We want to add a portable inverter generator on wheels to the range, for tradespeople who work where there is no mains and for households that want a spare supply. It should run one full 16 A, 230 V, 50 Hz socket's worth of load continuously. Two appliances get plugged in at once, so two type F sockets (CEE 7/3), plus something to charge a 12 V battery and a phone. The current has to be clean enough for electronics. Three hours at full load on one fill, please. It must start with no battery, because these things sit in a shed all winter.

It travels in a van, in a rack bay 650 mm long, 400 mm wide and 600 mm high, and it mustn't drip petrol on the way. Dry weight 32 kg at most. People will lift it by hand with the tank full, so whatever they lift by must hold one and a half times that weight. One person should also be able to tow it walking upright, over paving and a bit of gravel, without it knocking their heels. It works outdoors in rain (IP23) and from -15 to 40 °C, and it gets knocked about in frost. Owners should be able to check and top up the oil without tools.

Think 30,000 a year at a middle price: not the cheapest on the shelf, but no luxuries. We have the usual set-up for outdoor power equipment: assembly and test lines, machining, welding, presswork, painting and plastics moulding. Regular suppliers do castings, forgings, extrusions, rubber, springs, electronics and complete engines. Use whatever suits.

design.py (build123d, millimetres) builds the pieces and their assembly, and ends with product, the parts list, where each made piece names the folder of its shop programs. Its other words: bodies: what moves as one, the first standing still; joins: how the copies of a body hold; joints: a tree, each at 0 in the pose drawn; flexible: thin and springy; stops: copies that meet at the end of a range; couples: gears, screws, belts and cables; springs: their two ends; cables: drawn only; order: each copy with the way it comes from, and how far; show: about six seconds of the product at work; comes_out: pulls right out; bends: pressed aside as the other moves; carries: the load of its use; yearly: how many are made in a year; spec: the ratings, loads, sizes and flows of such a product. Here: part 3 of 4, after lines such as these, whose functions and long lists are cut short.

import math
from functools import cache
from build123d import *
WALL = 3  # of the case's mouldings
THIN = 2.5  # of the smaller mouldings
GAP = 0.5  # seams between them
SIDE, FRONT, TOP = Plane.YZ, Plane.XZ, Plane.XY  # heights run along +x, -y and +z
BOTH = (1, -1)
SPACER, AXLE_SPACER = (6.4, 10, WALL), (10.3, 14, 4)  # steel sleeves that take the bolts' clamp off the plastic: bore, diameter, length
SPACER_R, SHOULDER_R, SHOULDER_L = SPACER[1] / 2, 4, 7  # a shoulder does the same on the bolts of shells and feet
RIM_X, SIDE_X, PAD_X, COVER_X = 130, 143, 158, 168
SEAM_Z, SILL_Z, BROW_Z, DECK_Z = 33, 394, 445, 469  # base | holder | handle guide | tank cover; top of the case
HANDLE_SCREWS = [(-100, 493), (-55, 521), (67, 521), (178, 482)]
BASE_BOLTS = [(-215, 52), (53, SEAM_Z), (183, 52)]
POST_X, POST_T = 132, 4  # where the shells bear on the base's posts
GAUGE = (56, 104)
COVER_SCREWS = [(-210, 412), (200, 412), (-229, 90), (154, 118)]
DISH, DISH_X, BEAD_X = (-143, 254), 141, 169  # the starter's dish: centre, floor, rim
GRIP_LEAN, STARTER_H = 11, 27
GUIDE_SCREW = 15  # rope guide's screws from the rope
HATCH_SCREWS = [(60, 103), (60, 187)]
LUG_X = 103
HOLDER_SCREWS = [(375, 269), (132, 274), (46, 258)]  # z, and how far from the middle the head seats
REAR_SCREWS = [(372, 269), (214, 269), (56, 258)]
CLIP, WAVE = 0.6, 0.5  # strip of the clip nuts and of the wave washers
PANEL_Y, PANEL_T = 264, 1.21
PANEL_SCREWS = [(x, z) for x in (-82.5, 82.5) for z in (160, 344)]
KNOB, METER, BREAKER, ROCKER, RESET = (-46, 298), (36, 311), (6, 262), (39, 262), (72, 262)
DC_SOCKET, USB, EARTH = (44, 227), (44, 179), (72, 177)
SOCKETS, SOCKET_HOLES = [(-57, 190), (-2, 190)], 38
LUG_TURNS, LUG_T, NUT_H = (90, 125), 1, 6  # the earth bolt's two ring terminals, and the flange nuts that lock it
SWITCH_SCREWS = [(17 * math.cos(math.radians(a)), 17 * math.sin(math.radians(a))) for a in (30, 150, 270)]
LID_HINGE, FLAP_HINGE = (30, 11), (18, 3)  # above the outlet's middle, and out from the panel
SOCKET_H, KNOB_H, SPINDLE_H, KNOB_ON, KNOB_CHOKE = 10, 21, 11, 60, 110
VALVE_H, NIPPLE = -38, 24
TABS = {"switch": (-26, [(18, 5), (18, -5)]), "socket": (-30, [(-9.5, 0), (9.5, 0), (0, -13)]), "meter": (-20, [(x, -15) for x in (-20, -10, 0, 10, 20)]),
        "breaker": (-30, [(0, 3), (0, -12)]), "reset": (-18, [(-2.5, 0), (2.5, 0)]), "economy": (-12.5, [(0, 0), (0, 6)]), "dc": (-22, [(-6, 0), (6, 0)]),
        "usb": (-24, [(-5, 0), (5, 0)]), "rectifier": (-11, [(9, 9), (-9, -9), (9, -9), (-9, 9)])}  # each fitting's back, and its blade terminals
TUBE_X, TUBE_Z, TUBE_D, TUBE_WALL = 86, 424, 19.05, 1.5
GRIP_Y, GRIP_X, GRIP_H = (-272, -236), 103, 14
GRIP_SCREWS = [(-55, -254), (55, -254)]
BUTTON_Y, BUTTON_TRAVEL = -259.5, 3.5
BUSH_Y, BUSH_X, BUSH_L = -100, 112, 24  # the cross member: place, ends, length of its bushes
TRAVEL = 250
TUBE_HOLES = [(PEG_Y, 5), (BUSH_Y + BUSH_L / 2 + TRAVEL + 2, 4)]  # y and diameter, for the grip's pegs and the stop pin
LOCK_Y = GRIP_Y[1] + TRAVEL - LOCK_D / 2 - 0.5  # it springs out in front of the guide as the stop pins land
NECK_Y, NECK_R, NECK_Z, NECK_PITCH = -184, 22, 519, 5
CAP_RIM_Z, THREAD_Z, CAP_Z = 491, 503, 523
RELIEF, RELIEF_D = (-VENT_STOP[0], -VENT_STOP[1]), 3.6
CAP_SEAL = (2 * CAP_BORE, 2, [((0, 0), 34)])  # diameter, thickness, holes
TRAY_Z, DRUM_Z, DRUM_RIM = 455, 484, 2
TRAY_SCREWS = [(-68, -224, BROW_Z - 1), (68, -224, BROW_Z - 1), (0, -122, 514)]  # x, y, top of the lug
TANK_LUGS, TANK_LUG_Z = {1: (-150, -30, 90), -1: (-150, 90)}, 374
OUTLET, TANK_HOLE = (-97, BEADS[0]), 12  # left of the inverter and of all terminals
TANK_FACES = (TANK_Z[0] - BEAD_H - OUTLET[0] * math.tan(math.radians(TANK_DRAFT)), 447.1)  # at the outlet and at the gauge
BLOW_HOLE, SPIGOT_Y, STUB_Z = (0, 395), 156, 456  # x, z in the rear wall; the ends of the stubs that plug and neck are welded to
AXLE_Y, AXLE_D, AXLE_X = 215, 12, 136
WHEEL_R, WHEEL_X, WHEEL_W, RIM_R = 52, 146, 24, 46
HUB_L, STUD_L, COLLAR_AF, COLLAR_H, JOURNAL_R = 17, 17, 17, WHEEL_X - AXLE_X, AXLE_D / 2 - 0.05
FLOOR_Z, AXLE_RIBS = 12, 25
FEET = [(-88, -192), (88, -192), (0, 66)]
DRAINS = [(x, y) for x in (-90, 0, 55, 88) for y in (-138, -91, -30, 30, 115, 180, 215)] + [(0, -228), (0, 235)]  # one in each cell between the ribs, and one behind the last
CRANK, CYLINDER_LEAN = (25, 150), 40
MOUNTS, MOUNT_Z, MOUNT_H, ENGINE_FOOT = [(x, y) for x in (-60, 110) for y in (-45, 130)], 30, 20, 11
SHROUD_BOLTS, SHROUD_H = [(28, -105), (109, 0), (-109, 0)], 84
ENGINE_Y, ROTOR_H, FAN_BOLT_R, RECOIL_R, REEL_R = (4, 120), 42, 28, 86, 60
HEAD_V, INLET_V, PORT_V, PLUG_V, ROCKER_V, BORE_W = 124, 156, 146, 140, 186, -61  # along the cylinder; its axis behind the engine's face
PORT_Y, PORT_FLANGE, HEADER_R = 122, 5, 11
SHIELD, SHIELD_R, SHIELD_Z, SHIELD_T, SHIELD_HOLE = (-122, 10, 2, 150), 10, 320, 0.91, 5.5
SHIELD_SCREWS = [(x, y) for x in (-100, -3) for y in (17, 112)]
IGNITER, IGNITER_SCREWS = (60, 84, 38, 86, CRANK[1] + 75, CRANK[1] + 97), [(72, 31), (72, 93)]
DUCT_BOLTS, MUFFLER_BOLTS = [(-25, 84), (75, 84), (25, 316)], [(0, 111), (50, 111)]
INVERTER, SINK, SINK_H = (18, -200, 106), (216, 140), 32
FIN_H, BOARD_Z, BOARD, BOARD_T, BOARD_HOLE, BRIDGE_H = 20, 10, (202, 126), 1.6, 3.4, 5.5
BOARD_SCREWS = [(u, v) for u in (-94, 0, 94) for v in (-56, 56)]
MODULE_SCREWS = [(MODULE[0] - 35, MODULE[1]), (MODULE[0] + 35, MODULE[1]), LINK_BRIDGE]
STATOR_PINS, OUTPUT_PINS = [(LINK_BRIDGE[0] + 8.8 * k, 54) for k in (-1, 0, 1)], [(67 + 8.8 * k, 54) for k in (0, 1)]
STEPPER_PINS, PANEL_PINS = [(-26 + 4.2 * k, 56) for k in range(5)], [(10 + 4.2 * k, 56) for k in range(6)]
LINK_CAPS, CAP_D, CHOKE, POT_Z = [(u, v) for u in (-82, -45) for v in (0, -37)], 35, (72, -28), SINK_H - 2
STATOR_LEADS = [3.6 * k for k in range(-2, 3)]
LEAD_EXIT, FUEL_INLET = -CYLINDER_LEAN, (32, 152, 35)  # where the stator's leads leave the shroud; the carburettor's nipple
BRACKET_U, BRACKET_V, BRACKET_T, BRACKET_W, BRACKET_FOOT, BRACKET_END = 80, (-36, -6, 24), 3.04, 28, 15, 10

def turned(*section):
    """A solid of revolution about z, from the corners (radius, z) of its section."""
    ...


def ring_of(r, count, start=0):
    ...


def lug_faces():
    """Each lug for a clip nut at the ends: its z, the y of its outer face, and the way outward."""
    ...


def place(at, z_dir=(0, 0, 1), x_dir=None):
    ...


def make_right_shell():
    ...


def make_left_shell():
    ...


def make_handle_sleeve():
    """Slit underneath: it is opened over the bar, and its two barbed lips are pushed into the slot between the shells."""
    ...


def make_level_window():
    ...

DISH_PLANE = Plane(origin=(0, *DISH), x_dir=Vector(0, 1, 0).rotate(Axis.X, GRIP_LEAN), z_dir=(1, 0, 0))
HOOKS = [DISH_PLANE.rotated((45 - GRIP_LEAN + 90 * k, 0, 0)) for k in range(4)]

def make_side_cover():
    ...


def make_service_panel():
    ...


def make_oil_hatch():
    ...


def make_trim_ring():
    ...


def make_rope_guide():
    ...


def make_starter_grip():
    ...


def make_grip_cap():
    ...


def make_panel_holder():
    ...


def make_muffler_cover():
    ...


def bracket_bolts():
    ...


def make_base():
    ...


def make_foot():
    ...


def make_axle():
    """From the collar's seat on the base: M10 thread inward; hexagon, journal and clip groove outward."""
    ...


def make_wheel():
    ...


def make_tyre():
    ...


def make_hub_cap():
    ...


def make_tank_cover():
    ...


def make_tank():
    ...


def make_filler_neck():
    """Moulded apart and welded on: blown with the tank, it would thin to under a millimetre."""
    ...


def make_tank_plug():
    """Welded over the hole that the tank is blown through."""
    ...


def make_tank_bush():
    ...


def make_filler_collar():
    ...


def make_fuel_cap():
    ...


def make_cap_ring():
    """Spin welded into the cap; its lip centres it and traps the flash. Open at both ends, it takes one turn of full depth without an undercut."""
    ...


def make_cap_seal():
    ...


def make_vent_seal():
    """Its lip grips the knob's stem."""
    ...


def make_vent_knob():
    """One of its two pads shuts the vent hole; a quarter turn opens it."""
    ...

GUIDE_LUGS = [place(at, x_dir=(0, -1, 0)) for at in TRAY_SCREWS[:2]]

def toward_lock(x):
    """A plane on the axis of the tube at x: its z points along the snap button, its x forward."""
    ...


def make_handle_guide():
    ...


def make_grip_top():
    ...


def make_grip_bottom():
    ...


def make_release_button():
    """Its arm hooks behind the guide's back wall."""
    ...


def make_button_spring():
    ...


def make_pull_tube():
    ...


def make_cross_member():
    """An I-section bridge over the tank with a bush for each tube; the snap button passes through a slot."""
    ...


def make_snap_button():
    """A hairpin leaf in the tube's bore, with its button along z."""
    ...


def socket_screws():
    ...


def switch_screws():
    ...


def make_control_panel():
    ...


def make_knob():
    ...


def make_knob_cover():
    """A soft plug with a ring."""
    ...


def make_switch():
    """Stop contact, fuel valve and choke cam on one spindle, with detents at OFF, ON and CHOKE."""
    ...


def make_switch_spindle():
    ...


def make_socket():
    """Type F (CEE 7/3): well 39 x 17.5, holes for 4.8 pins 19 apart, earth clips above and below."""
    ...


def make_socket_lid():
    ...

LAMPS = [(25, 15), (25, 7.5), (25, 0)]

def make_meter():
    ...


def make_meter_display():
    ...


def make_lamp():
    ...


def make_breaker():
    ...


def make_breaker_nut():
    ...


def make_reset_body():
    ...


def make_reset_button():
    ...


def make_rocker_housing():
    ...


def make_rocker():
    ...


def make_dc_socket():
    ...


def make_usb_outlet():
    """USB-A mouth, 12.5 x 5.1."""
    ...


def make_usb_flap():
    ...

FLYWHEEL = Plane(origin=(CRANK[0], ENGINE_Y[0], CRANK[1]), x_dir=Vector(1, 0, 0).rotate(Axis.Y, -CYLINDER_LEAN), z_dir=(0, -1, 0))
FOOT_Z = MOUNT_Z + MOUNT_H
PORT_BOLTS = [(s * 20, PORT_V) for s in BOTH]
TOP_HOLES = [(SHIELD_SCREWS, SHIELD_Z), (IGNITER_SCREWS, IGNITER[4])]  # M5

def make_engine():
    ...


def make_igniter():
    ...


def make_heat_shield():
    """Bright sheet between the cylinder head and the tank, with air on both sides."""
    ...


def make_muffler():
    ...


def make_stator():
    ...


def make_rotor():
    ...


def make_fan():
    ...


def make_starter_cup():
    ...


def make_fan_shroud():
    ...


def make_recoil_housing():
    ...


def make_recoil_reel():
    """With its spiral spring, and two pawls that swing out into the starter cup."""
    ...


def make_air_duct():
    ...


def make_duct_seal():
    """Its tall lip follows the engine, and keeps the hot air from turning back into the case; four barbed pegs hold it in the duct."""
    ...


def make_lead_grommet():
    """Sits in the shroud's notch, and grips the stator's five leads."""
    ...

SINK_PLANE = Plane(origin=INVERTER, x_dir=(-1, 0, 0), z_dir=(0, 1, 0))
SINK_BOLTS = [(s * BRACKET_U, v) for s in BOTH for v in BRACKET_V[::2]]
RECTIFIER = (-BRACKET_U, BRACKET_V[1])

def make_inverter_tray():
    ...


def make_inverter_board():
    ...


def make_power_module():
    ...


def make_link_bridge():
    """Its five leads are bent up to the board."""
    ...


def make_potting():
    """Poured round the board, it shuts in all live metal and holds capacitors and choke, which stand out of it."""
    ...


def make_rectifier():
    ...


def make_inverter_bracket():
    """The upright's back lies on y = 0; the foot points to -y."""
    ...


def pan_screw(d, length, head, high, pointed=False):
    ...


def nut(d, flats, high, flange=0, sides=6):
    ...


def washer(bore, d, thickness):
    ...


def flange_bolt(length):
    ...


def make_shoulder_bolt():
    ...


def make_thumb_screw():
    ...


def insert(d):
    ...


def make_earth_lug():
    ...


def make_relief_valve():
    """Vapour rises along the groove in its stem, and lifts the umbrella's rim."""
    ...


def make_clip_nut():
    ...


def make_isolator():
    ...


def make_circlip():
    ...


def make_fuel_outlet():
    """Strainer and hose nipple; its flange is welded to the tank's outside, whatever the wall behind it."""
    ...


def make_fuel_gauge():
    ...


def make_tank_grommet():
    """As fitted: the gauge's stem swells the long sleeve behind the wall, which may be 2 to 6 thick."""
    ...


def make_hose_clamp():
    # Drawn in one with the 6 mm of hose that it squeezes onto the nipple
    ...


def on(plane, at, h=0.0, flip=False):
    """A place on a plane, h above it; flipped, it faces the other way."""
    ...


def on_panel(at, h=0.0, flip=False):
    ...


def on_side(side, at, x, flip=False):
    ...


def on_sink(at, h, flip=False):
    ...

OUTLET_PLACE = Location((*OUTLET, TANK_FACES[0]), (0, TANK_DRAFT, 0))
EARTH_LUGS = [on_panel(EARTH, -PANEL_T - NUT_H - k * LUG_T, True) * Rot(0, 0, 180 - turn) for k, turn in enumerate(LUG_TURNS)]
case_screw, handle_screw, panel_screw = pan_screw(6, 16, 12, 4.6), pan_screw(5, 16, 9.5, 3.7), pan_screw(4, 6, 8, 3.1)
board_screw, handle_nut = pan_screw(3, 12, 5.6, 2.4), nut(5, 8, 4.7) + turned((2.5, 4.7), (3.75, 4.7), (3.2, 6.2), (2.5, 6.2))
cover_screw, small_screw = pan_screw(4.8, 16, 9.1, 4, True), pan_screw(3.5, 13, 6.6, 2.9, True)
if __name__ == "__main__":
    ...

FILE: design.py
    machine_screw, spacer, shoulder_bolt = pan_screw(5, 12, 9.5, 3.7), washer(*SPACER), make_shoulder_bolt()
    bolt, flange_nut, square_nut, axle_nut = flange_bolt(16), nut(6, 10, NUT_H, 14.2), nut(6, 10, 5, sides=4), nut(10, 15, 10, 21.8)
    clip_nut, floor, cap = make_clip_nut(), FLOOR_Z + WALL, Pos(0, NECK_Y)

    wheels = [on_side(s, (AXLE_Y, WHEEL_R), WHEEL_X) for s in BOTH]
    clips = [place((s * LUG_X, y, z), (0, out, 0), (s, 0, 0)) for s in BOTH for z, y, out in lug_faces()] + GUIDE_LUGS + [Pos(*TRAY_SCREWS[2])]
    case_seats = [on(FRONT, (s * LUG_X, z), out * seat, out < 0) for s in BOTH for out, rows in ((1, HOLDER_SCREWS), (-1, REAR_SCREWS)) for z, seat in rows]
    case_seats += [Pos(x, y, z + CLIP + THIN) for x, y, z in TRAY_SCREWS]
    panel_seats = [on_panel(at, -PANEL_T, True) for at in socket_screws()] + [on_panel(at) for at in switch_screws()]
    nipples = [OUTLET_PLACE * Pos(0, 0, -18), on_panel(KNOB, VALVE_H) * on(SIDE, (0, 0), 2 - NIPPLE), on_panel(KNOB, VALVE_H) * on(FRONT, (0, 0), NIPPLE - 2, True),
               FLYWHEEL.location * on(SIDE, FUEL_INLET[1:], FUEL_INLET[0] - 8)]
    assembly = Compound(children=[
        Location() * make_base(),  # Base-1
        Location() * make_right_shell(),  # Right shell-1
        Location() * make_left_shell(),  # Left shell-1
        Location() * make_handle_sleeve(),  # Handle sleeve-1
        Location((*GAUGE, DECK_Z), (0, 1, 0)) * make_level_window(),  # Level window-1
        Location() * make_side_cover(),  # Side cover-1
        Location() * make_service_panel(),  # Service panel-1
        Location() * make_oil_hatch(),  # Oil hatch-1
        on(HOOKS[0], (0, 0), BEAD_X) * make_trim_ring(),  # Trim ring-1
        on(DISH_PLANE, (0, 0), DISH_X) * make_rope_guide(),  # Rope guide-1
        on(DISH_PLANE, (0, 0), DISH_X + WALL) * make_starter_grip(),  # Starter grip-1
        on(DISH_PLANE, (0, 0), DISH_X + WALL + STARTER_H) * make_grip_cap(),  # Grip cap-1
        Location() * make_panel_holder(),  # Panel holder-1
        Location() * make_muffler_cover(),  # Muffler cover-1
        *[Pos(*at) * make_foot() for at in FEET],  # Foot
        *[on_side(s, (AXLE_Y, WHEEL_R), AXLE_X) * make_axle() for s in BOTH],  # Axle
        *[at * make_wheel() for at in wheels],  # Wheel
        *[at * make_tyre() for at in wheels],  # Tyre
        *[at * Pos(0, 0, HUB_L + 0.35) * make_circlip() for at in wheels],  # Circlip
        *[at * Pos(0, 0, HUB_L) * make_hub_cap() for at in wheels],  # Hub cap
        Location() * make_tank(),  # Tank-1
        cap * make_filler_neck(),  # Filler neck-1
        on(FRONT, BLOW_HOLE, -SPIGOT_Y, True) * make_tank_plug(),  # Tank plug-1
        *[on_side(s, (y, TANK_LUG_Z), SIDE_X - WALL - 14) * make_tank_bush() for s in BOTH for y in TANK_LUGS[s]],  # Tank bush
        on(TOP, GAUGE, TANK_FACES[1], True) * make_tank_grommet(),  # Tank grommet-1
        OUTLET_PLACE * make_fuel_outlet(),  # Fuel outlet-1
        Pos(*GAUGE, TANK_FACES[1]) * make_fuel_gauge(),  # Fuel gauge-1

        *[at * make_hose_clamp() for at in nipples],  # Hose clamp
        Location() * make_tank_cover(),  # Tank cover-1
        cap * Pos(0, 0, DRUM_Z) * make_filler_collar(),  # Filler collar-1
        cap * make_fuel_cap(),  # Fuel cap-1
        cap * make_cap_ring(),  # Cap ring-1
        cap * Pos(0, 0, CAP_Z - THIN - CAP_SEAL[1]) * make_cap_seal(),  # Cap seal-1
        cap * Pos(0, 0, CAP_Z) * make_vent_seal(),  # Vent seal-1
        cap * Pos(0, 0, CAP_Z) * make_vent_knob(),  # Vent knob-1
        cap * Pos(*RELIEF, CAP_Z) * make_relief_valve(),  # Relief valve-1
        cap * Pos(0, 0, CAP_Z - THIN - 0.85) * washer(4.3, 9, 0.8),  # Vent washer-1
        on(TOP, (0, NECK_Y), CAP_Z - THIN - 0.85, True) * pan_screw(3.5, 9.5, 6.6, 2.9, True),  # Vent screw-1
        Location() * make_handle_guide(),  # Handle guide-1
        *[Pos(s * TUBE_X, 0, TUBE_Z) * make_pull_tube() for s in BOTH],  # Pull tube
        Pos(0, BUSH_Y) * make_cross_member(),  # Cross member-1
        Pos(0, LOCK_Y) * toward_lock(TUBE_X).location * make_snap_button(),  # Snap button-1
        *[Pos(s * TUBE_X, TUBE_HOLES[1][0], TUBE_Z) * turned((1.2, -12), (2.02, -12), (2.02, 12), (1.2, 12)) for s in BOTH],  # Stop pin
        Pos(0, 0, TUBE_Z) * make_grip_top(),  # Grip top-1
        Pos(0, 0, TUBE_Z) * make_grip_bottom(),  # Grip bottom-1
        Pos(0, 0, TUBE_Z) * make_release_button(),  # Release button-1
        Pos(0, BUTTON_Y, TUBE_Z - GRIP_H + THIN) * make_button_spring(),  # Button spring-1
        on_panel((0, 0)) * make_control_panel(),  # Control panel-1
        on_panel(KNOB) * make_switch(),  # Switch-1
        on_panel(KNOB) * make_switch_spindle(),  # Switch spindle-1
        on_panel(KNOB) * make_knob(),  # Knob-1
        on_panel(KNOB, SPINDLE_H + 2) * pan_screw(3, 8, 5.6, 2.4),  # Knob screw-1
        on_panel(KNOB, KNOB_H - 4.7) * make_knob_cover(),  # Knob cover-1
        *[on_panel(at) * make_socket() for at in SOCKETS],  # Socket
        *[on_panel(at) * make_socket_lid() for at in SOCKETS],  # Socket lid
        on_panel(METER) * make_meter(),  # Meter-1
        on_panel(METER) * make_meter_display(),  # Meter display-1
        on_panel(METER) * Pos(*LAMPS[0]) * make_lamp(),  # Output lamp-1
        *[on_panel(METER) * Pos(*at) * make_lamp() for at in LAMPS[1:]],  # Warning lamp
        on_panel(BREAKER) * make_breaker(),  # Breaker-1
        on_panel(BREAKER) * make_breaker_nut(),  # Breaker nut-1
        on_panel(RESET) * make_reset_body(),  # Reset switch-1
        on_panel(RESET) * make_reset_button(),  # Reset button-1
        on_panel(RESET, -PANEL_T, True) * nut(12, 14, 3),  # Reset nut-1
        on_panel(ROCKER) * make_rocker_housing(),  # Economy switch-1
        on_panel(ROCKER) * make_rocker(),  # Economy rocker-1
        on_panel(DC_SOCKET) * make_dc_socket(),  # DC socket-1
        on_panel(USB) * make_usb_outlet(),  # USB outlet-1
        on_panel(USB) * make_usb_flap(),  # USB flap-1
        Location() * make_engine(),  # Engine-1
        Location() * make_muffler(),  # Muffler-1
        Location() * make_igniter(),  # Igniter-1
        Pos(0, 0, SHIELD_Z) * make_heat_shield(),  # Heat shield-1
        on(FLYWHEEL, (0, 0)) * make_stator(),  # Stator-1
        on(FLYWHEEL, (0, 0)) * make_rotor(),  # Rotor-1
        on(FLYWHEEL, (0, 0), ROTOR_H) * make_fan(),  # Fan-1
        on(FLYWHEEL, (0, 0), ROTOR_H + WALL) * make_starter_cup(),  # Starter cup-1
        on(FLYWHEEL, (0, 0)) * make_fan_shroud(),  # Fan shroud-1
        on(FLYWHEEL, (0, 0), SHROUD_H) * make_recoil_housing(),  # Recoil starter-1
        on(FLYWHEEL, (0, 0), SHROUD_H) * make_recoil_reel(),  # Recoil reel-1
        on(FLYWHEEL, (0, 0)) * Rot(0, 0, LEAD_EXIT) * make_lead_grommet(),  # Lead grommet-1
        Location() * make_air_duct(),  # Air duct-1
        Location() * make_duct_seal(),  # Duct seal-1
        *[Pos(*at, MOUNT_Z) * make_isolator() for at in MOUNTS],  # Isolator
        on_sink((0, 0), 0) * make_inverter_tray(),  # Inverter tray-1
        on_sink((0, 0), 0) * make_power_module(),  # Power module-1
        on_sink((0, 0), 0) * make_link_bridge(),  # Link bridge-1
        on_sink((0, 0), BOARD_Z) * make_inverter_board(),  # Inverter board-1
        on_sink((0, 0), 0) * make_potting(),  # Potting-1
        on_sink(RECTIFIER, -FIN_H - BRACKET_T) * make_rectifier(),  # Rectifier-1
        on_sink(RECTIFIER, -FIN_H - BRACKET_T - 11, True) * pan_screw(5, 25, 9.5, 3.7),  # Rectifier screw-1
        *[Pos(x, y + BRACKET_FOOT, floor) * make_inverter_bracket() for x, y in bracket_bolts()],  # Inverter bracket
        *[at * clip_nut for at in clips],  # Clip nut
        *[at * washer(6.4, 12, WAVE) for at in case_seats],  # Case washer
        *[at * Pos(0, 0, WAVE) * case_screw for at in case_seats],  # Case screw
        *[on_side(1, at, WALL) * handle_screw for at in HANDLE_SCREWS],  # Handle screw
        *[on_side(-1, at, WALL) * handle_nut for at in HANDLE_SCREWS],  # Handle nut
        *[on_side(s, at, SIDE_X) * insert(5) for s in BOTH for at in COVER_SCREWS],  # Cover insert
        *[on_side(s, at, SIDE_X + WALL) * machine_screw for s in BOTH for at in COVER_SCREWS],  # Machine screw
        *[Pos(*at, SHIELD_Z + SHIELD_T) * machine_screw for at in SHIELD_SCREWS],  # Machine screw
        *[Pos(*at, IGNITER[4] + WALL) * machine_screw for at in IGNITER_SCREWS],  # Machine screw
        *[on_side(-1, at, COVER_X - WALL) * insert(4) for at in HATCH_SCREWS],  # Hatch insert
        *[on_side(-1, at, COVER_X - GAP) * make_thumb_screw() for at in HATCH_SCREWS],  # Thumb screw
        *[on_side(s, (BUSH_Y, TUBE_Z), BUSH_X + WALL) * cover_screw for s in BOTH],  # Cover screw
        *[on_panel(at) * cover_screw for at in PANEL_SCREWS],  # Cover screw
        *[on(FLYWHEEL, tuple(at)[:2], SHROUD_H + 14) * cover_screw for at in ring_of(RECOIL_R, 4, 45)],  # Cover screw
        *[on(DISH_PLANE, (0, s * GUIDE_SCREW), DISH_X + WALL) * small_screw for s in BOTH],  # Small screw
        *[on(TOP, at, TUBE_Z - THIN, True) * small_screw for at in GRIP_SCREWS],  # Small screw
        *[on_sink(at, h) * board_screw for at, h in zip(MODULE_SCREWS, (WALL, WALL, BRIDGE_H))],  # Board screw
        *[on_sink(at, BOARD_Z + BOARD_T) * board_screw for at in BOARD_SCREWS],  # Board screw
        *[at * washer(4.3, 9, WAVE) for at in panel_seats],  # Spring washer
        *[at * Pos(0, 0, WAVE) * panel_screw for at in panel_seats],  # Panel screw
        *[on(TOP, at, floor - SHOULDER_L, True) * shoulder_bolt for at in FEET],  # Shoulder bolt
        *[on_side(s, at, POST_X + WALL) * shoulder_bolt for s in BOTH for at in BASE_BOLTS],  # Shoulder bolt
        *[Pos(*at, FLOOR_Z) * spacer for at in bracket_bolts()],  # Spacer
        *[Pos(*at, MOUNT_Z - WALL) * spacer for at in MOUNTS],  # Spacer
        *[on(FLYWHEEL, tuple(at)[:2], ROTOR_H) * spacer for at in ring_of(FAN_BOLT_R, 4)],  # Spacer
        *[on(FLYWHEEL, at) * spacer for at in SHROUD_BOLTS],  # Spacer
        *[on(FRONT, at, -ENGINE_Y[1], True) * spacer for at in DUCT_BOLTS],  # Spacer
        *[on_side(s, (AXLE_Y, WHEEL_R), AXLE_X, True) * washer(*AXLE_SPACER) for s in BOTH],  # Axle spacer
        *[on(TOP, at, FLOOR_Z, True) * bolt for at in bracket_bolts()],  # Flange bolt
        *[on_sink(at, -FIN_H - BRACKET_T, True) * bolt for at in SINK_BOLTS],  # Flange bolt
        *[on(FLYWHEEL, tuple(at)[:2], ROTOR_H + WALL + 1.5) * bolt for at in ring_of(FAN_BOLT_R, 4)],  # Flange bolt
        *[on(FLYWHEEL, at, WALL) * bolt for at in SHROUD_BOLTS],  # Flange bolt
        *[on(FRONT, at, -ENGINE_Y[1] - WALL, True) * bolt for at in DUCT_BOLTS],  # Flange bolt
        *[on(FRONT, at, -ENGINE_Y[1] - WALL, True) * bolt for at in MUFFLER_BOLTS],  # Muffler bolt
        *[on(FLYWHEEL, at, ENGINE_Y[0] - PORT_Y - PORT_FLANGE, True) * bolt for at in PORT_BOLTS],  # Muffler bolt
        *[Pos(*at, floor) * flange_nut for at in FEET],  # Flange nut
        *[Pos(*at, floor + BRACKET_T) * flange_nut for at in bracket_bolts()],  # Flange nut
        *[on(TOP, at, MOUNT_Z - WALL, True) * flange_nut for at in MOUNTS],  # Flange nut
        *[Pos(*at, FOOT_Z + ENGINE_FOOT) * flange_nut for at in MOUNTS],  # Flange nut
        *[at * flange_nut for at in (on_panel(EARTH, -PANEL_T, True), on_panel(EARTH))],  # Flange nut
        on_panel(EARTH, -PANEL_T - NUT_H - 2 * LUG_T, True) * flange_bolt(25),  # Earth bolt-1
        *[at * make_earth_lug() for at in EARTH_LUGS],  # Earth lug
        on_panel(EARTH, NUT_H) * washer(6.4, 12, 1.6),  # Earth washer-1
        on_panel(EARTH, NUT_H + 1.6) * nut(6, 10, 5.2),  # Earth nut-1
        *[on_side(s, at, POST_X - POST_T, True) * square_nut for s in BOTH for at in BASE_BOLTS],  # Square nut
        *[on_side(s, (AXLE_Y, WHEEL_R), AXLE_X - POST_T, True) * axle_nut for s in BOTH],  # Axle nut
    ])


# ---------------------------------------------------------------- product
RIGHT, LEFT, FORE, AFT, UP, DOWN = (1, 0, 0), (-1, 0, 0), (0, -1, 0), (0, 1, 0), (0, 0, 1), (0, 0, -1)
CASE, LIGHT, GREY, BLACK = "#c4c7ca plastic", "#eeeeec plastic", "#a3a7ab plastic", "black plastic"


def made(material, finish, *names):
    return {name: {"folder": name.lower().replace(" ", "_"), "material": material, "finish": finish} for name in names}


def bought(name, material, finish, grams, *threads):
    return {"bought": name, "material": material, "finish": finish, "grams": grams, "threads": list(threads)}


def screwed(male, d, pitch, plane, at, h0, h1):
    u, v = tuple(at)[:2]
    return {"male": male, "d": d, "pitch": pitch, "from": plane.from_local_coords((u, v, h0)), "to": plane.from_local_coords((u, v, h1))}


def copies(name, first, last=None):
    return [f"{name}-{k}" for k in range(first, (last or first) + 1)]


def put(names, way=None, travel=40, **more):
    return {"put": [names] if isinstance(names, str) else names, **({"from": way, "travel": travel} if way else {}), **more}


def panel_point(at, u=0, v=0, h=0):
    return (at[0] + u, -PANEL_Y - h, at[1] + v)


def hinge(name, at, axis, swing=None, on="frame", **more):
    return {"name": name, "type": "hinge", "on": on, "moves": name, "at": at, "axis": axis, **({"range": [0, swing]} if swing else {}), **more}


def slide(name, at, axis, stroke, on="frame", **more):
    return {"name": name, "type": "slide", "on": on, "moves": name, "at": at, "axis": axis, "range": [0, stroke], **more}


def rounded(points, radius):
    """Places and headings along straight runs between the points, with a bend at each corner."""
    runs = [(b - a).normalized() for a, b in zip(points, points[1:])]
    yield points[0], runs[0]
    for corner, a, b in zip(points[1:], runs, runs[1:]):
        half = math.radians(a.get_angle(b)) / 2
        reach, crown = radius * math.tan(half), radius / math.cos(half) - radius
        yield from ((corner - a * reach, a), (corner + (b - a).normalized() * crown, (a + b).normalized()), (corner + b * reach, b))
    yield points[-1], runs[-1]


def lead(d, finish, start, *rest, bend=0):
    """A cable or hose between two ends (each the points leading away from its terminal), through the points between, or round them on a radius of bend."""
    points = [Vector(p) for p in (*start, *rest[:-1], *reversed(rest[-1]))]
    ways = [(b - a).normalized() for a, b in zip(points[:1] + points, points[1:] + points[-1:])]
    return {"d": d, "finish": finish, "through": [["frame", tuple(p), tuple(way)] for p, way in (rounded(points, bend) if bend else zip(points, ways))]}


def end(at, way, length=12):
    return [Vector(at), Vector(at) + Vector(way).normalized() * length]


def tab(fitting, at, k, length=7):
    back, places = TABS[fitting]
    return end(panel_point(at, *places[k], back - 5), AFT, length)


def rectifier_tab(k):
    back, places = TABS["rectifier"]
    return end(SINK_PLANE.from_local_coords(Vector(*RECTIFIER, back - FIN_H - BRACKET_T - 5) + Vector(places[k])), FORE)


def pad(at):
    return end(SINK_PLANE.from_local_coords((*at, BOARD_Z + BOARD_T)), AFT, POT_Z - BOARD_Z + 3)


def under_hood(x):
    """From behind the inverter, over its tray and in at the hood's open bottom."""
    return [(x, -168, 184), (x, -195, 186), (x, -216, 192)]


def earth_lug(k):
    return end((EARTH_LUGS[k] * Pos(24, 0, 2.8)).position, Plane(EARTH_LUGS[k]).x_dir, 15)


def igniter(k):
    return end((IGNITER[0] + 4 + 4 * k, 50, IGNITER[5]), UP, 20)


def winding(k):
    """One of the stator's five leads, out of the shroud and forward along the right side."""
    exit_plane, v = FLYWHEEL.location * Rot(0, 0, LEAD_EXIT), STATOR_LEADS[k]
    return [(exit_plane * Pos(*p)).position for p in ((math.sqrt(47 ** 2 - v ** 2), v, 3), (70, v, 3), (92, v, 3), (102, v, 3), (109, v, 25), (106, v, 130))]


def on_engine(*at):
    return FLYWHEEL.from_local_coords(at)

def harness():
    hose, brown, blue, earth, red, black, signal = "black rubber", "brown plastic", "blue plastic", "green plastic", "red plastic", BLACK, "white plastic"
    left, right = SOCKETS
    hose_r, mains_r = 43, 11  # bends of five and three diameters
    frame = [end((CRANK[0] + x, 17, CRANK[1] + 75), UP, 45) for x in (42, 50)]  # earths on the crankcase

    def over_fan(k):
        return [(40 + 4 * k, -170, 285), (65 + 4 * k, -60, 285)]

    return [
        lead(8.5, hose, end((*OUTLET, TANK_FACES[0] - 8), DOWN, 31), end(panel_point(KNOB, 12 - NIPPLE, 0, VALVE_H), LEFT, 39), bend=18),  # a moulded elbow hose
        lead(8.5, hose, end(panel_point(KNOB, 0, 12 - NIPPLE, VALVE_H), DOWN, 56), (-44, -152, 236), (-22, -118, 310),
             end(on_engine(FUEL_INLET[0] - 11, *FUEL_INLET[1:]), FLYWHEEL.x_dir, 60), bend=hose_r),
        lead(5, hose, end(on_engine(-20, 152, 32), -FLYWHEEL.x_dir, 16), (-123, -28, 220), (-116, -30, 150), end((*DRAINS[2], FLOOR_Z), UP, 35)),  # the carburettor's overflow
        lead(5, black, end(panel_point(KNOB, h=-44), AFT), (-55, -110, 308), end(on_engine(10, 172, 50), FORE)),  # choke cable
        lead(4, black, pad(STEPPER_PINS[2]), (10, -150, 250), (-55, -70, 318), end(on_engine(12, 188, 32), FLYWHEEL.x_dir)),
        *(lead(3.2, signal, winding(k + 2), pad(at)) for k, at in enumerate(STATOR_PINS)),
        *(lead(2.6, signal, winding(k), (134, -228, 115 + 4 * k), rectifier_tab(k + 2)) for k in (0, 1)),
        *(lead(3.6, colour, pad(at), *under_hood(INVERTER[0] - at[0])[:2], tab("socket", left, k)) for k, colour, at in ((0, brown, OUTPUT_PINS[1]), (1, blue, OUTPUT_PINS[0]))),
        *(lead(3.6, colour, tab("socket", left, k, out), *arch, tab("socket", right, k, out), bend=mains_r)
          for k, colour, out, arch in ((0, brown, 13, [(-39, -217, 210)]), (1, blue, 16, []), (2, earth, 13, []))),
        lead(3.6, earth, tab("socket", right, 2, 13), (24, -216, 184), (26, -240, 204), earth_lug(1), bend=mains_r),
        lead(3.6, earth, earth_lug(0), (72, -228, 216), (72, -218, 188), (72, -184, 188), *over_fan(3), frame[1], bend=mains_r),
        lead(3.6, earth, earth_lug(0), (79, -228, 216), (79, -236, 165), end(SINK_PLANE.from_local_coords((*SINK_BOLTS[3], -FIN_H - BRACKET_T - 6)), FORE, 16), bend=mains_r),
        lead(2.6, red, rectifier_tab(0), (76, -244, 150), (62, -226, 205), (30, -221, 250), tab("breaker", BREAKER, 0)),
        lead(2.6, red, tab("breaker", BREAKER, 1), tab("dc", DC_SOCKET, 0)),
        lead(2.6, black, rectifier_tab(1), (90, -252, 135), (68, -232, 165), (64, -228, 215), tab("dc", DC_SOCKET, 1)),
        *(lead(2, colour, tab("dc", DC_SOCKET, k), tab("usb", USB, k)) for k, colour in enumerate((red, black))),
        # The igniter fires the plug, unless the stop contact or the oil switch earths it or the engine races; it also lights the oil lamp
        lead(5, black, igniter(0), *(on_engine(u, v, 7) for u, v in ((85, 120), (50, 165), (0, 185), (-65, 160))), end(on_engine(-78, PLUG_V, BORE_W + 8), FORE, 30)),
        lead(2, black, tab("switch", KNOB, 0), (-20, -190, 300), *over_fan(-1), igniter(1)),
        lead(2, earth, tab("switch", KNOB, 1), (-20, -190, 290), *over_fan(0), frame[0]),
        *(lead(2, signal, tab("meter", METER, k + 2), (46 + 4 * k, -222, 250), *under_hood(46 + 4 * k)[:0:-1], (46 + 4 * k, -182, 235), *over_fan(k), igniter(k + 1)) for k in (1, 2)),
        lead(2, signal, end((CRANK[0] + 75, 60, 95), RIGHT), (112, 55, 230), igniter(4)),
        *(lead(1.6, signal, pad(at), *under_hood(INVERTER[0] - at[0] + 14), (24, -220, 240), tab(*to)) for at, to in zip(PANEL_PINS, [
            *(("meter", METER, k) for k in range(3)), ("economy", ROCKER, 0), ("reset", RESET, 0), ("economy", ROCKER, 1)])),
        lead(1.6, signal, tab("economy", ROCKER, 1), tab("reset", RESET, 1)),
    ]


ENGINE = ("petrol engine 174 cc 4.6 kW with cowl, throttle stepper, igniter with low-oil cut and 5400 rpm limiter, "
          "and three-phase magnet alternator 4.2 kW, 340 V off load, with a 12 V winding")
RECOIL = "recoil starter with spiral spring, pawls, rope eye and 1500 mm of rope"
SWITCH = "three-in-one rotary switch with detents: stop contact, fuel valve and choke cam"
SOCKET = "panel socket type F CEE 7/3, 230 V 16 A, IP44, with sprung lid and brass M4 inserts"
DISPLAY = "snap-in panel meter module 5 V 0.2 W with display and three LED lamps"
THERMAL = "thermal circuit breaker 12 V 10 A, push to reset, M10 bush"
PUSH = "reset push button with M12 bush and nut, momentary, 24 V 2 A"
ECONOMY = "snap-in on-off rocker switch with blade terminals, 250 V 6 A"
CHARGER = "snap-in USB-A charger 12 V to 5 V 10 W, with smoothed wide-range input and flap"
ROPE_SEAT = (DISH_X + WALL, *DISH)
CASE_FIXINGS = ("Case washer", "Case screw")

product = {
    "name": "Portable inverter generator",
    "yearly": 30000,
    "pieces": {
        **made("PP", CASE, "Right shell", "Left shell", "Panel holder", "Tank cover", "Handle guide", "Wheel", "Hub cap", "Trim ring"),  # UV-stabilised impact copolymer, for knocks in frost
        **made("TPE", CASE, "Grip cap"),
        **made("TPE", LIGHT, "Knob cover"),
        **made("PP", LIGHT, "Side cover", "Service panel", "Oil hatch"),  # the same impact copolymer
        **made("PP-GF30", CASE, "Base"),
        **made("PA6-GF30", GREY, "Muffler cover", "Fan shroud", "Fan", "Rope guide", "Cross member"),
        **made("PPS-GF40", BLACK, "Air duct"),
        **made("silicone", "black rubber", "Duct seal"),
        **made("PA6", LIGHT, "Starter grip", "Grip top", "Grip bottom", "Knob", "Fuel cap", "Cap ring", "Vent knob"),
        **made("acetal (POM)", GREY, "Release button"),
        **made("PC", "clear", "Level window"),
        **made("HDPE", BLACK, "Tank", "Filler neck", "Tank plug"),
        **made("TPE", "black rubber", "Tyre"),
        **made("rubber EPDM", "black rubber", "Handle sleeve", "Foot"),
        **made("rubber NBR", "black rubber", "Tank bush", "Filler collar", "Cap seal", "Vent seal"),
        **made("steel DC01", "#e2e3e3 paint", "Control panel"),
        **made("steel DC01", "zinc steel", "Inverter bracket"),
        **made("cold-heading steel C10C", "zinc steel", "Axle"),
        **made("aluminium 6063-T6", "aluminium", "Pull tube"),
        **made("aluminium 5052-H32", "aluminium", "Heat shield"),
        **made("aluminium A380", "aluminium", "Inverter tray"),
        **made("FR4", "green", "Inverter board"),
        **made("stainless steel 304", "stainless steel", "Button spring"),
        "Engine": bought(ENGINE, "cast aluminium", "aluminium", 11000, *(screwed(False, 6, 1, FLYWHEEL, at, 0, -15.5) for at in SHROUD_BOLTS),
                         *(screwed(False, 6, 1, FRONT, at, -ENGINE_Y[1], 15.5 - ENGINE_Y[1]) for at in DUCT_BOLTS + MUFFLER_BOLTS),
                         *(screwed(False, 6, 1, FLYWHEEL, at, ENGINE_Y[0] - PORT_Y, ENGINE_Y[0] - PORT_Y + 14) for at in PORT_BOLTS),
                         *(screwed(False, 5, 0.8, TOP, at, top, top - 14) for places, top in TOP_HOLES for at in places)),
        "Igniter": bought(ENGINE, "epoxy", BLACK, 80),
        "Muffler": bought("steel muffler with header pipe, port gasket and spark arrestor", "steel", "blackened steel", 1150),
        "Stator": bought(ENGINE, "steel", "copper", 1250),
        "Rotor": bought(ENGINE, "steel", "zinc steel", 2600, *(screwed(False, 6, 1, TOP, at, ROTOR_H, ROTOR_H - 14) for at in ring_of(FAN_BOLT_R, 4))),
        "Recoil starter": bought(RECOIL, "pressed steel", "black paint", 330),
        "Recoil reel": bought(RECOIL, "PA6-GF30", "white plastic", 190),
        "Starter cup": bought("starter cup 82 x 56 for a recoil starter", "pressed steel", "zinc steel", 190),
        "Isolator": bought("rubber buffer mount 25 x 20 M6, two studs 18 mm", "steel, with a bonded chloroprene block", "black", 31,
                           screwed(True, 6, 1, TOP, (0, 0), 0, -18), screwed(True, 6, 1, TOP, (0, 0), MOUNT_H, MOUNT_H + 18)),
        "Fuel outlet": bought("weld-on tank outlet with strainer, hose 4.5 mm", "HDPE", "white plastic", 2.4),
        "Relief valve": bought("push-in umbrella relief valve for a 3.6 mm hole, opens at 7 kPa", "rubber FKM", "black rubber", 0.1),
        "Fuel gauge": bought("barbed float fuel gauge, stem 8.2 mm, 100 mm", "acetal", "white plastic", 12),
        "Tank grommet": bought("fuel tank bushing for a 12 mm hole in walls of 2 to 6 mm, bore 7.2", "rubber NBR", "black rubber", 1.4),
        "Hose clamp": bought("spring band hose clamp 8.5 x 6", "spring steel", "zinc steel", 1),
        "Lead grommet": bought("slide-in grommet for five leads, notch 20 x 6", "rubber EPDM", "black rubber", 1.2),
        "Power module": bought("IGBT bridge power module with isolated drivers, gate supplies and sensors, 1200 V 50 A", "ceramic and PBT", BLACK, 55),
        "Link bridge": bought("three-phase bridge rectifier GUO40, 1200 V 40 A", "epoxy", BLACK, 9),
        "Potting": bought("heat-conducting silicone potting compound, UL 94 V-0", "silicone", "black rubber", 900),
        "Rectifier": bought("bridge rectifier KBPC2510, 25 A", "aluminium", "aluminium", 22),
        "Switch": bought(SWITCH, "PA6", "black plastic", 75, *(screwed(False, 4, 0.7, TOP, at, -PANEL_T, -12) for at in SWITCH_SCREWS)),
        "Switch spindle": bought(SWITCH, "brass", "brass", 6, screwed(False, 3, 0.5, TOP, (0, 0), SPINDLE_H, SPINDLE_H - 10)),
        "Socket": bought(SOCKET, "PA6 V0", GREY, 45, *(screwed(False, 4, 0.7, TOP, (a * SOCKET_HOLES / 2, b * SOCKET_HOLES / 2), 0, 4) for a in BOTH for b in BOTH)),
        "Socket lid": bought(SOCKET, "PA6 V0", GREY, 10),
        "Meter": bought(DISPLAY, "PC V0", GREY, 45),
        "Meter display": bought(DISPLAY, "glass", "#9db8a0 plastic", 3),
        "Output lamp": bought(DISPLAY, "PC", "green plastic", 0.2),
        "Warning lamp": bought(DISPLAY, "PC", "red plastic", 0.2),
        "Breaker": bought(THERMAL, "PBT V0", GREY, 15, screwed(True, 10, 1, TOP, (0, 0), -1, 6)),
        "Breaker nut": bought(THERMAL, "nickel brass", "nickel", 3, screwed(False, 10, 1, TOP, (0, 0), 0, 4)),
        "Reset switch": bought(PUSH, "stainless steel 304", "stainless steel", 5, screwed(True, 12, 0.75, TOP, (0, 0), 0, -12)),
        "Reset button": bought(PUSH, "stainless steel 304", "stainless steel", 0.8),
        "Reset nut": bought(PUSH, "nickel brass", "nickel", 1.1, screwed(False, 12, 0.75, TOP, (0, 0), 0, 3)),
        "Economy switch": bought(ECONOMY, "PA66", GREY, 2.8),
        "Economy rocker": bought(ECONOMY, "PA66", LIGHT, 0.9),
        "DC socket": bought("snap-in socket for slanted blades, 12 V 10 A", "PA6 V0", GREY, 12),
        "USB outlet": bought(CHARGER, "PC V0", GREY, 14),
        "USB flap": bought(CHARGER, "PC V0", GREY, 1.5),
        "Clip nut": bought("U clip nut M6 for a 3 mm panel", "spring steel", "blackened steel", 3.2, screwed(False, 6, 1, TOP, (0, 0), -WALL, -9)),
        "Muffler bolt": bought("serrated hex flange bolt M6 x 16, stainless A2-70, DIN 6921", "stainless steel 304", "stainless steel", 8.2, screwed(True, 6, 1, TOP, (0, 0), -2, -16)),
        # The other bolts and all metric screws without a lock nut or spring washer carry a nylon locking patch
        "Flange bolt": bought("hex flange bolt M6 x 16, class 8.8, zinc plated, DIN 6921", "steel, class 8.8", "zinc steel", 8.2, screwed(True, 6, 1, TOP, (0, 0), -2, -16)),
        "Earth bolt": bought("hex flange bolt M6 x 25, class 8.8, zinc plated, DIN 6921", "steel, class 8.8", "zinc steel", 10, screwed(True, 6, 1, TOP, (0, 0), -2, -25)),
        "Shoulder bolt": bought("hex flange shoulder bolt M6 x 16, shoulder 8 x 7, zinc plated", "steel, class 8.8", "zinc steel", 9.4, screwed(True, 6, 1, TOP, (0, 0), -SHOULDER_L, -16)),
        "Thumb screw": bought("knurled thumb screw M4 x 10, low, head 16 x 3.5", "stainless steel 303", "stainless steel", 6.1, screwed(True, 4, 0.7, TOP, (0, 0), 0, -10)),
        "Spacer": bought("knurled steel compression limiter 6.4 x 10 x 3, zinc plated", "steel", "zinc steel", 1.1),
        "Axle spacer": bought("knurled steel compression limiter 10.3 x 14 x 4, zinc plated", "steel", "zinc steel", 2.2),
        "Earth lug": bought("insulated ring terminal M6 for two 2.5 mm2 leads", "copper, tinned", "tin", 2),
        "Snap button": {**bought("tube snap button 8 mm, single, for 19 mm tube", "spring steel", "zinc steel", 4), "flexible": True},
        "Flange nut": bought("serrated flange nut M6, class 8, zinc plated, DIN 6923", "steel, class 8", "zinc steel", 3.8, screwed(False, 6, 1, TOP, (0, 0), 0, 6)),
        "Axle nut": bought("serrated flange nut M10, class 8, zinc plated, DIN 6923", "steel, class 8", "zinc steel", 13, screwed(False, 10, 1.5, TOP, (0, 0), 0, 10)),
        "Square nut": bought("square nut M6, DIN 557, zinc plated", "steel", "zinc steel", 2.8, screwed(False, 6, 1, TOP, (0, 0), 0, 5)),
        "Circlip": bought("shaft circlip DIN 471 12 x 1, groove 11.5 x 1.1", "spring steel", "blackened spring steel", 0.5),
        "Stop pin": bought("slotted spring pin ISO 8752 4 x 24, heavy duty", "spring steel", "blackened spring steel", 1.5),
        "Case screw": {"bought": "ISO7045 M6x16"},  # tightened to 1 Nm only, which puts 13 MPa on the covers
        "Case washer": {"bought": "DIN137 M6"},  # a spring washer, which follows the covers as they creep
        "Handle screw": {"bought": "ISO7045 M5x16"},
        "Handle nut": {"bought": "ISO7040 M5"},
        "Machine screw": {"bought": "ISO7045 M5x12"},
        "Cover insert": {"bought": "INSERT M5x8"},
        "Hatch insert": {"bought": "INSERT M4x8"},
        "Earth washer": {"bought": "ISO7089 M6"},
        "Earth nut": {"bought": "ISO4032 M6"},
        "Board screw": {"bought": "ISO7045 M3x12"},
        "Spring washer": {"bought": "DIN137 M4"},
        "Rectifier screw": {"bought": "ISO7045 M5x25"},
        "Panel screw": {"bought": "ISO7045 M4x6"},
        "Knob screw": {"bought": "ISO7045 M3x8"},
        "Cover screw": {"bought": "TAPPING 4.8x16"},
        "Small screw": {"bought": "TAPPING 3.5x13"},
        "Vent screw": {"bought": "TAPPING 3.5x9.5"},
        "Vent washer": {"bought": "ISO7089 M4"},
    },
    "bodies": {
        "frame": ["Base-1"],
        "right wheel": ["Wheel-1", "Tyre-1", "Hub cap-1"],
        "left wheel": ["Wheel-2", "Tyre-2", "Hub cap-2"],
        "knob": ["Knob-1", "Knob cover-1", "Knob screw-1", "Switch spindle-1"],
        "left lid": ["Socket lid-1"],
        "right lid": ["Socket lid-2"],
        "flap": ["USB flap-1"],
        "economy": ["Economy rocker-1"],
        "reset": ["Reset button-1"],
        "handle": ["Grip top-1", "Grip bottom-1", *copies("Pull tube", 1, 2), *copies("Stop pin", 1, 2), *copies("Small screw", 3, 4), "Snap button-1"],
        "catch": ["Release button-1"],
        "cap": ["Fuel cap-1", "Cap ring-1", "Cap seal-1", "Vent seal-1", "Relief valve-1"],
        "vent": ["Vent knob-1", "Vent washer-1", "Vent screw-1"],
        "starter": ["Starter grip-1", "Grip cap-1"],
        "reel": ["Recoil reel-1"],
        "crank": ["Rotor-1", "Fan-1", "Starter cup-1", *copies("Flange bolt", 7, 10), *copies("Spacer", 7, 10)],
    },
    "joins": [
        *([f"Tyre-{k}", f"Wheel-{k}", "overmould"] for k in (1, 2)),
        *([f"Hub cap-{k}", f"Wheel-{k}", "snap"] for k in (1, 2)),
        *([f"Circlip-{k}", f"Axle-{k}", "snap"] for k in (1, 2)),
        *([f"Stop pin-{k}", f"Pull tube-{k}", "press"] for k in (1, 2)),
        *([clip, lugs, "clamp"] for lugs, clips in (("Right shell-1", copies("Clip nut", 1, 6) + ["Clip nut-15"]), ("Left shell-1", copies("Clip nut", 7, 12)),
                                                    ("Handle guide-1", copies("Clip nut", 13, 14))) for clip in clips),
        *([name, "Control panel-1", "snap"] for name in ("Meter-1", "Economy switch-1", "DC socket-1", "USB outlet-1")),
        ["Trim ring-1", "Side cover-1", "snap"],
        ["Level window-1", "Right shell-1", "snap"],
        ["Grip cap-1", "Starter grip-1", "press"],
        ["Knob cover-1", "Knob-1", "press"],
        *([name, shell, "press"] for shell, first in (("Right shell-1", 1), ("Left shell-1", 5)) for name in copies("Cover insert", first, first + 3)),  # set hot
        *([name, "Service panel-1", "press"] for name in copies("Hatch insert", 1, 2)),
        *([name, piece, "press"] for piece, names in (("Base-1", copies("Spacer", 1, 6) + copies("Axle spacer", 1, 2)), ("Fan-1", copies("Spacer", 7, 10)),
                                                      ("Fan shroud-1", copies("Spacer", 11, 13)), ("Air duct-1", copies("Spacer", 14, 16))) for name in names),
        ["Snap button-1", "Pull tube-1", "snap"],
        ["Relief valve-1", "Fuel cap-1", "snap"],
        ["Cap ring-1", "Fuel cap-1", "weld"],  # spin welded
        ["Tank grommet-1", "Tank-1", "snap"],
        *([name, "Tank-1", "weld"] for name in ("Filler neck-1", "Tank plug-1", "Fuel outlet-1")),
        ["Fuel gauge-1", "Tank grommet-1", "press"],
        ["Handle sleeve-1", "Right shell-1", "snap"],
        ["Handle sleeve-1", "Left shell-1", "snap"],
        ["Duct seal-1", "Air duct-1", "snap"],
        ["Potting-1", "Inverter tray-1", "glue"],
        *([f"Hose clamp-{k}", nipple, "clamp"] for k, nipple in enumerate(("Fuel outlet-1", "Switch-1", "Switch-1", "Engine-1"), 1)),
        ["Filler collar-1", "Filler neck-1", "press"],
        ["Vent seal-1", "Fuel cap-1", "glue"],
        *([name, "Inverter board-1", "solder"] for name in ("Power module-1", "Link bridge-1")),
    ],
    "joints": [
        *(hinge(name, (s * WHEEL_X, AXLE_Y, WHEEL_R), RIGHT) for s, name in zip(BOTH, ("right wheel", "left wheel"))),
        hinge("knob", panel_point(KNOB), AFT, KNOB_CHOKE, holds_by=["Switch spindle-1", "Switch-1"]),
        *(hinge(name, panel_point(at, 0, *LID_HINGE), LEFT, 105, holds_by="hand") for name, at in zip(("left lid", "right lid"), SOCKETS)),  # they spring shut
        hinge("flap", panel_point(USB, 0, *FLAP_HINGE), LEFT, 110, holds_by="hand"),
        hinge("economy", panel_point(ROCKER, h=1), LEFT, 20, holds_by=["Economy rocker-1", "Economy switch-1"]),
        slide("reset", panel_point(RESET), AFT, 1.5),
        # The catch holds the handle stowed. Drawn out, it is locked between its stop pins and the snap button, which a thumb presses to let it in
        slide("handle", (0, GRIP_Y[1], TUBE_Z), FORE, TRAVEL, after={"catch": BUTTON_TRAVEL}, holds_by=["Release button-1", "Handle guide-1"]),
        slide("catch", (0, BUTTON_Y, TUBE_Z), DOWN, BUTTON_TRAVEL, on="handle"),
        {"name": "cap", "type": "screw", "on": "frame", "moves": "cap", "at": (0, NECK_Y, CAP_Z), "axis": UP, "pitch": NECK_PITCH, "range": [0, 1080], "comes_out": True},
        hinge("vent", (0, NECK_Y, CAP_Z), UP, 90, on="cap", holds_by=["Vent knob-1", "Vent seal-1"]),
        slide("starter", ROPE_SEAT, RIGHT, 1200, comes_out=True),  # the grip stays on its rope, and the reel's spring draws it back
        hinge("reel", FLYWHEEL.origin, AFT),
        hinge("crank", FLYWHEEL.origin, AFT),  # the reel's pawls drive it one way through the starter cup, and let go when the engine fires
    ],
    "stops": [
        {"joint": "handle", "at": 0, "between": ["Grip top-1", "Handle guide-1"]},
        {"joint": "handle", "at": TRAVEL, "between": ["Stop pin-1", "Cross member-1"]},
        {"joint": "catch", "at": 0, "between": ["Release button-1", "Grip top-1"]},
        {"joint": "catch", "at": BUTTON_TRAVEL, "between": ["Release button-1", "Grip bottom-1"]},
        *({"joint": "vent", "at": at, "between": ["Vent knob-1", "Fuel cap-1"]} for at in (0, 90)),
        {"joint": "starter", "at": 0, "between": ["Starter grip-1", "Rope guide-1"]},
    ],
    "couples": [{"follows": "reel", "drive": "starter", "ratio": math.degrees(1 / REEL_R), "cable": True}],
    "bends": [["Snap button-1", "Handle guide-1"]],
    "springs": [{"copy": "Button spring-1", "from": ["handle", (0, BUTTON_Y, TUBE_Z - GRIP_H + THIN)], "to": ["catch", (0, BUTTON_Y, TUBE_Z + GRIP_H - GAP)]}],
    "cables": [
        {"d": 4, "finish": "white cord", "through": [["reel", on_engine(0, REEL_R, SHROUD_H + 29), FLYWHEEL.x_dir], ["frame", on_engine(46, REEL_R, SHROUD_H + 29), FLYWHEEL.x_dir],
                                                     ["frame", (DISH_X - 8, *DISH), RIGHT], ["starter", (DISH_X + 10, *DISH), RIGHT]]},
        *harness(),
    ],
    "order": [  # the leads and hoses are connected before the panel goes on, and the rope is knotted before the grip's cap
        put("Base-1"), put(copies("Spacer", 1, 6), UP),
        put(copies("Foot", 1, 3), DOWN), put(copies("Shoulder bolt", 1, 3), DOWN), put(copies("Flange nut", 1, 3), UP),
        put("Axle spacer-1", RIGHT), put("Axle-1", RIGHT), put("Axle nut-1", LEFT), put("Axle spacer-2", LEFT), put("Axle-2", LEFT), put("Axle nut-2", RIGHT),
        put(copies("Square nut", 1, 6), UP, 20),
        {"group": "inverter", "steps": [
            put("Inverter tray-1"), put(["Power module-1", "Link bridge-1"], AFT), put(copies("Board screw", 1, 3), AFT),
            put("Inverter board-1", AFT), put(copies("Board screw", 4, 9), AFT),
            put(copies("Inverter bracket", 1, 2), FORE), put(copies("Flange bolt", 3, 6), FORE), put("Rectifier-1", FORE), put("Rectifier screw-1", FORE),
            put("Potting-1", in_place="poured")]},
        put("@inverter", UP, 80), put(copies("Flange bolt", 1, 2), DOWN), put(copies("Flange nut", 4, 5), UP, 20),
        *({"group": group, "steps": [put(piece), put(copies("Spacer", first, last), way, 10)]}
          for group, piece, first, last, way in (("fan", "Fan-1", 7, 10, AFT), ("shroud", "Fan shroud-1", 11, 13, AFT), ("duct", "Air duct-1", 14, 16, FORE))),
        {"group": "power", "steps": [
            put(["Engine-1", "Igniter-1", "Stator-1", "Rotor-1"]), put(copies("Machine screw", 13, 14), UP, 110),
            put("Muffler-1", AFT, 60), put(copies("Muffler bolt", 1, 2), AFT, 180), put("Muffler bolt-3", path=[(0, 17, 0), (0, 0, 60)]), put("Muffler bolt-4", path=[(0, 17, 0), (-60, 0, 0)]),
            put("@fan", FORE, 160), put("Starter cup-1", FORE, 160), put(copies("Flange bolt", 7, 10), FORE, 160),
            put("Lead grommet-1", FORE, 160), put("@shroud", FORE, 200), put(copies("Flange bolt", 11, 13), FORE, 200),
            put(["Recoil starter-1", "Recoil reel-1"], FORE, 90), put(copies("Cover screw", 7, 10), FORE, 90),
            put(copies("Isolator", 1, 4), DOWN), put(copies("Flange nut", 10, 11), path=[(0, 0, 9), (-90, 0, 0)]), put(copies("Flange nut", 12, 13), path=[(0, 0, 9), (40, 0, 0)]),
            put("@duct", AFT, 180), put(copies("Flange bolt", 14, 16), AFT, 180), put("Duct seal-1", AFT),
            put("Hose clamp-4", FLYWHEEL.x_dir, 15), put("Heat shield-1", UP), put(copies("Machine screw", 9, 12), UP)]},
        put("@power", UP, 180), put(copies("Flange nut", 6, 9), DOWN),
        {"group": "right", "steps": [put("Right shell-1"), put(copies("Cover insert", 1, 4), RIGHT), put(copies("Clip nut", 1, 6) + ["Clip nut-15"], LEFT, 25), put("Level window-1", UP, 12)]},
        {"group": "left", "steps": [put("Left shell-1"), put(copies("Cover insert", 5, 8), LEFT), put(copies("Clip nut", 7, 12), RIGHT, 25)]},

        {"group": "tank", "steps": [put("Tank-1"), put("Filler neck-1", UP), put("Tank plug-1", AFT), put("Fuel outlet-1", DOWN, 45), put("Hose clamp-1", DOWN),
                                    put("Tank grommet-1", UP), put("Fuel gauge-1", UP, 110),
                                    put(copies("Tank bush", 1, 3), RIGHT), put(copies("Tank bush", 4, 5), LEFT)]},
        {"group": "trolley", "steps": [
            put("Grip bottom-1"), put(copies("Pull tube", 1, 2), UP), put("Button spring-1", UP), put("Release button-1", UP), put("Grip top-1", UP),
            put(copies("Small screw", 3, 4), DOWN), put("Handle guide-1", AFT, 480, aside={"Release button-1": (0, 0, -BUTTON_TRAVEL)}), put(copies("Clip nut", 13, 14), AFT, 25),
            put("Cross member-1", AFT, 300), put("Snap button-1", AFT, 200), put(copies("Stop pin", 1, 2), UP)]},
        put("@right", RIGHT, 200), put(copies("Shoulder bolt", 4, 6), RIGHT),
        put(["@tank", "@trolley"], LEFT, 300),  # the pull handle lies astride the tank, and both enter the open case in plain sight
        put("@left", LEFT, 200), put(copies("Shoulder bolt", 7, 9), LEFT), put("Cover screw-1", RIGHT, 60), put("Cover screw-2", LEFT, 60),
        put(copies("Handle screw", 1, 4), RIGHT, 160), put(copies("Handle nut", 1, 4), LEFT, 160), put("Handle sleeve-1", in_place="opened"),
        put("Tank cover-1", UP, 100), *(put(copies(name, 13, 15), UP, 100) for name in CASE_FIXINGS), put("Filler collar-1", UP, 60),
        {"group": "cap", "steps": [put("Fuel cap-1"), put("Relief valve-1", UP), put("Cap seal-1", DOWN), put("Cap ring-1", DOWN),
                                   put("Vent seal-1", UP), put("Vent knob-1", UP), put("Vent washer-1", DOWN), put("Vent screw-1", DOWN, 50)]},
        put("@cap", UP, 40, lead=NECK_PITCH, at=(0, NECK_Y, CAP_Z)),
        put("Panel holder-1", FORE, 60), *(put(copies(name, 1, 3) + copies(name, 7, 9), FORE) for name in CASE_FIXINGS),
        {"group": "panel", "steps": [
            put("Control panel-1"),
            put(["Socket-1", "Socket lid-1"], FORE), put(["Socket-2", "Socket lid-2"], FORE), put(copies("Spring washer", 1, 8), AFT), put(copies("Panel screw", 1, 8), AFT),
            put(["Switch-1", "Switch spindle-1"], AFT), put(copies("Spring washer", 9, 11), FORE), put(copies("Panel screw", 9, 11), FORE),
            put("Hose clamp-2", LEFT), put("Hose clamp-3", DOWN, 15), put("Knob-1", FORE), put("Knob screw-1", FORE), put("Knob cover-1", FORE),
            put(["Meter-1", "Meter display-1", "Output lamp-1", *copies("Warning lamp", 1, 2)], FORE),
            put("Breaker-1", AFT), put("Breaker nut-1", FORE), put(["Reset switch-1", "Reset button-1"], FORE), put("Reset nut-1", AFT),
            put(["Economy switch-1", "Economy rocker-1"], FORE), put("DC socket-1", FORE), put(["USB outlet-1", "USB flap-1"], FORE),
            {"group": "earth", "steps": [put("Earth bolt-1"), put("Earth lug-2", FORE), put("Earth lug-1", FORE), put("Flange nut-14", FORE)]},
            put("@earth", AFT), put("Flange nut-15", FORE), put("Earth washer-1", FORE), put("Earth nut-1", FORE)]},
        put("@panel", FORE, 90), put(copies("Cover screw", 3, 6), FORE, 50),
        put("Muffler cover-1", AFT, 60), *(put(copies(name, 4, 6) + copies(name, 10, 12), AFT) for name in CASE_FIXINGS),
        {"group": "side", "steps": [put("Side cover-1"), put("Trim ring-1", RIGHT), put("Rope guide-1", RIGHT), put(copies("Small screw", 1, 2), RIGHT, 50)]},
        put("@side", RIGHT, 50), put(copies("Machine screw", 1, 4), RIGHT, 50), put("Starter grip-1", RIGHT), put("Grip cap-1", RIGHT),
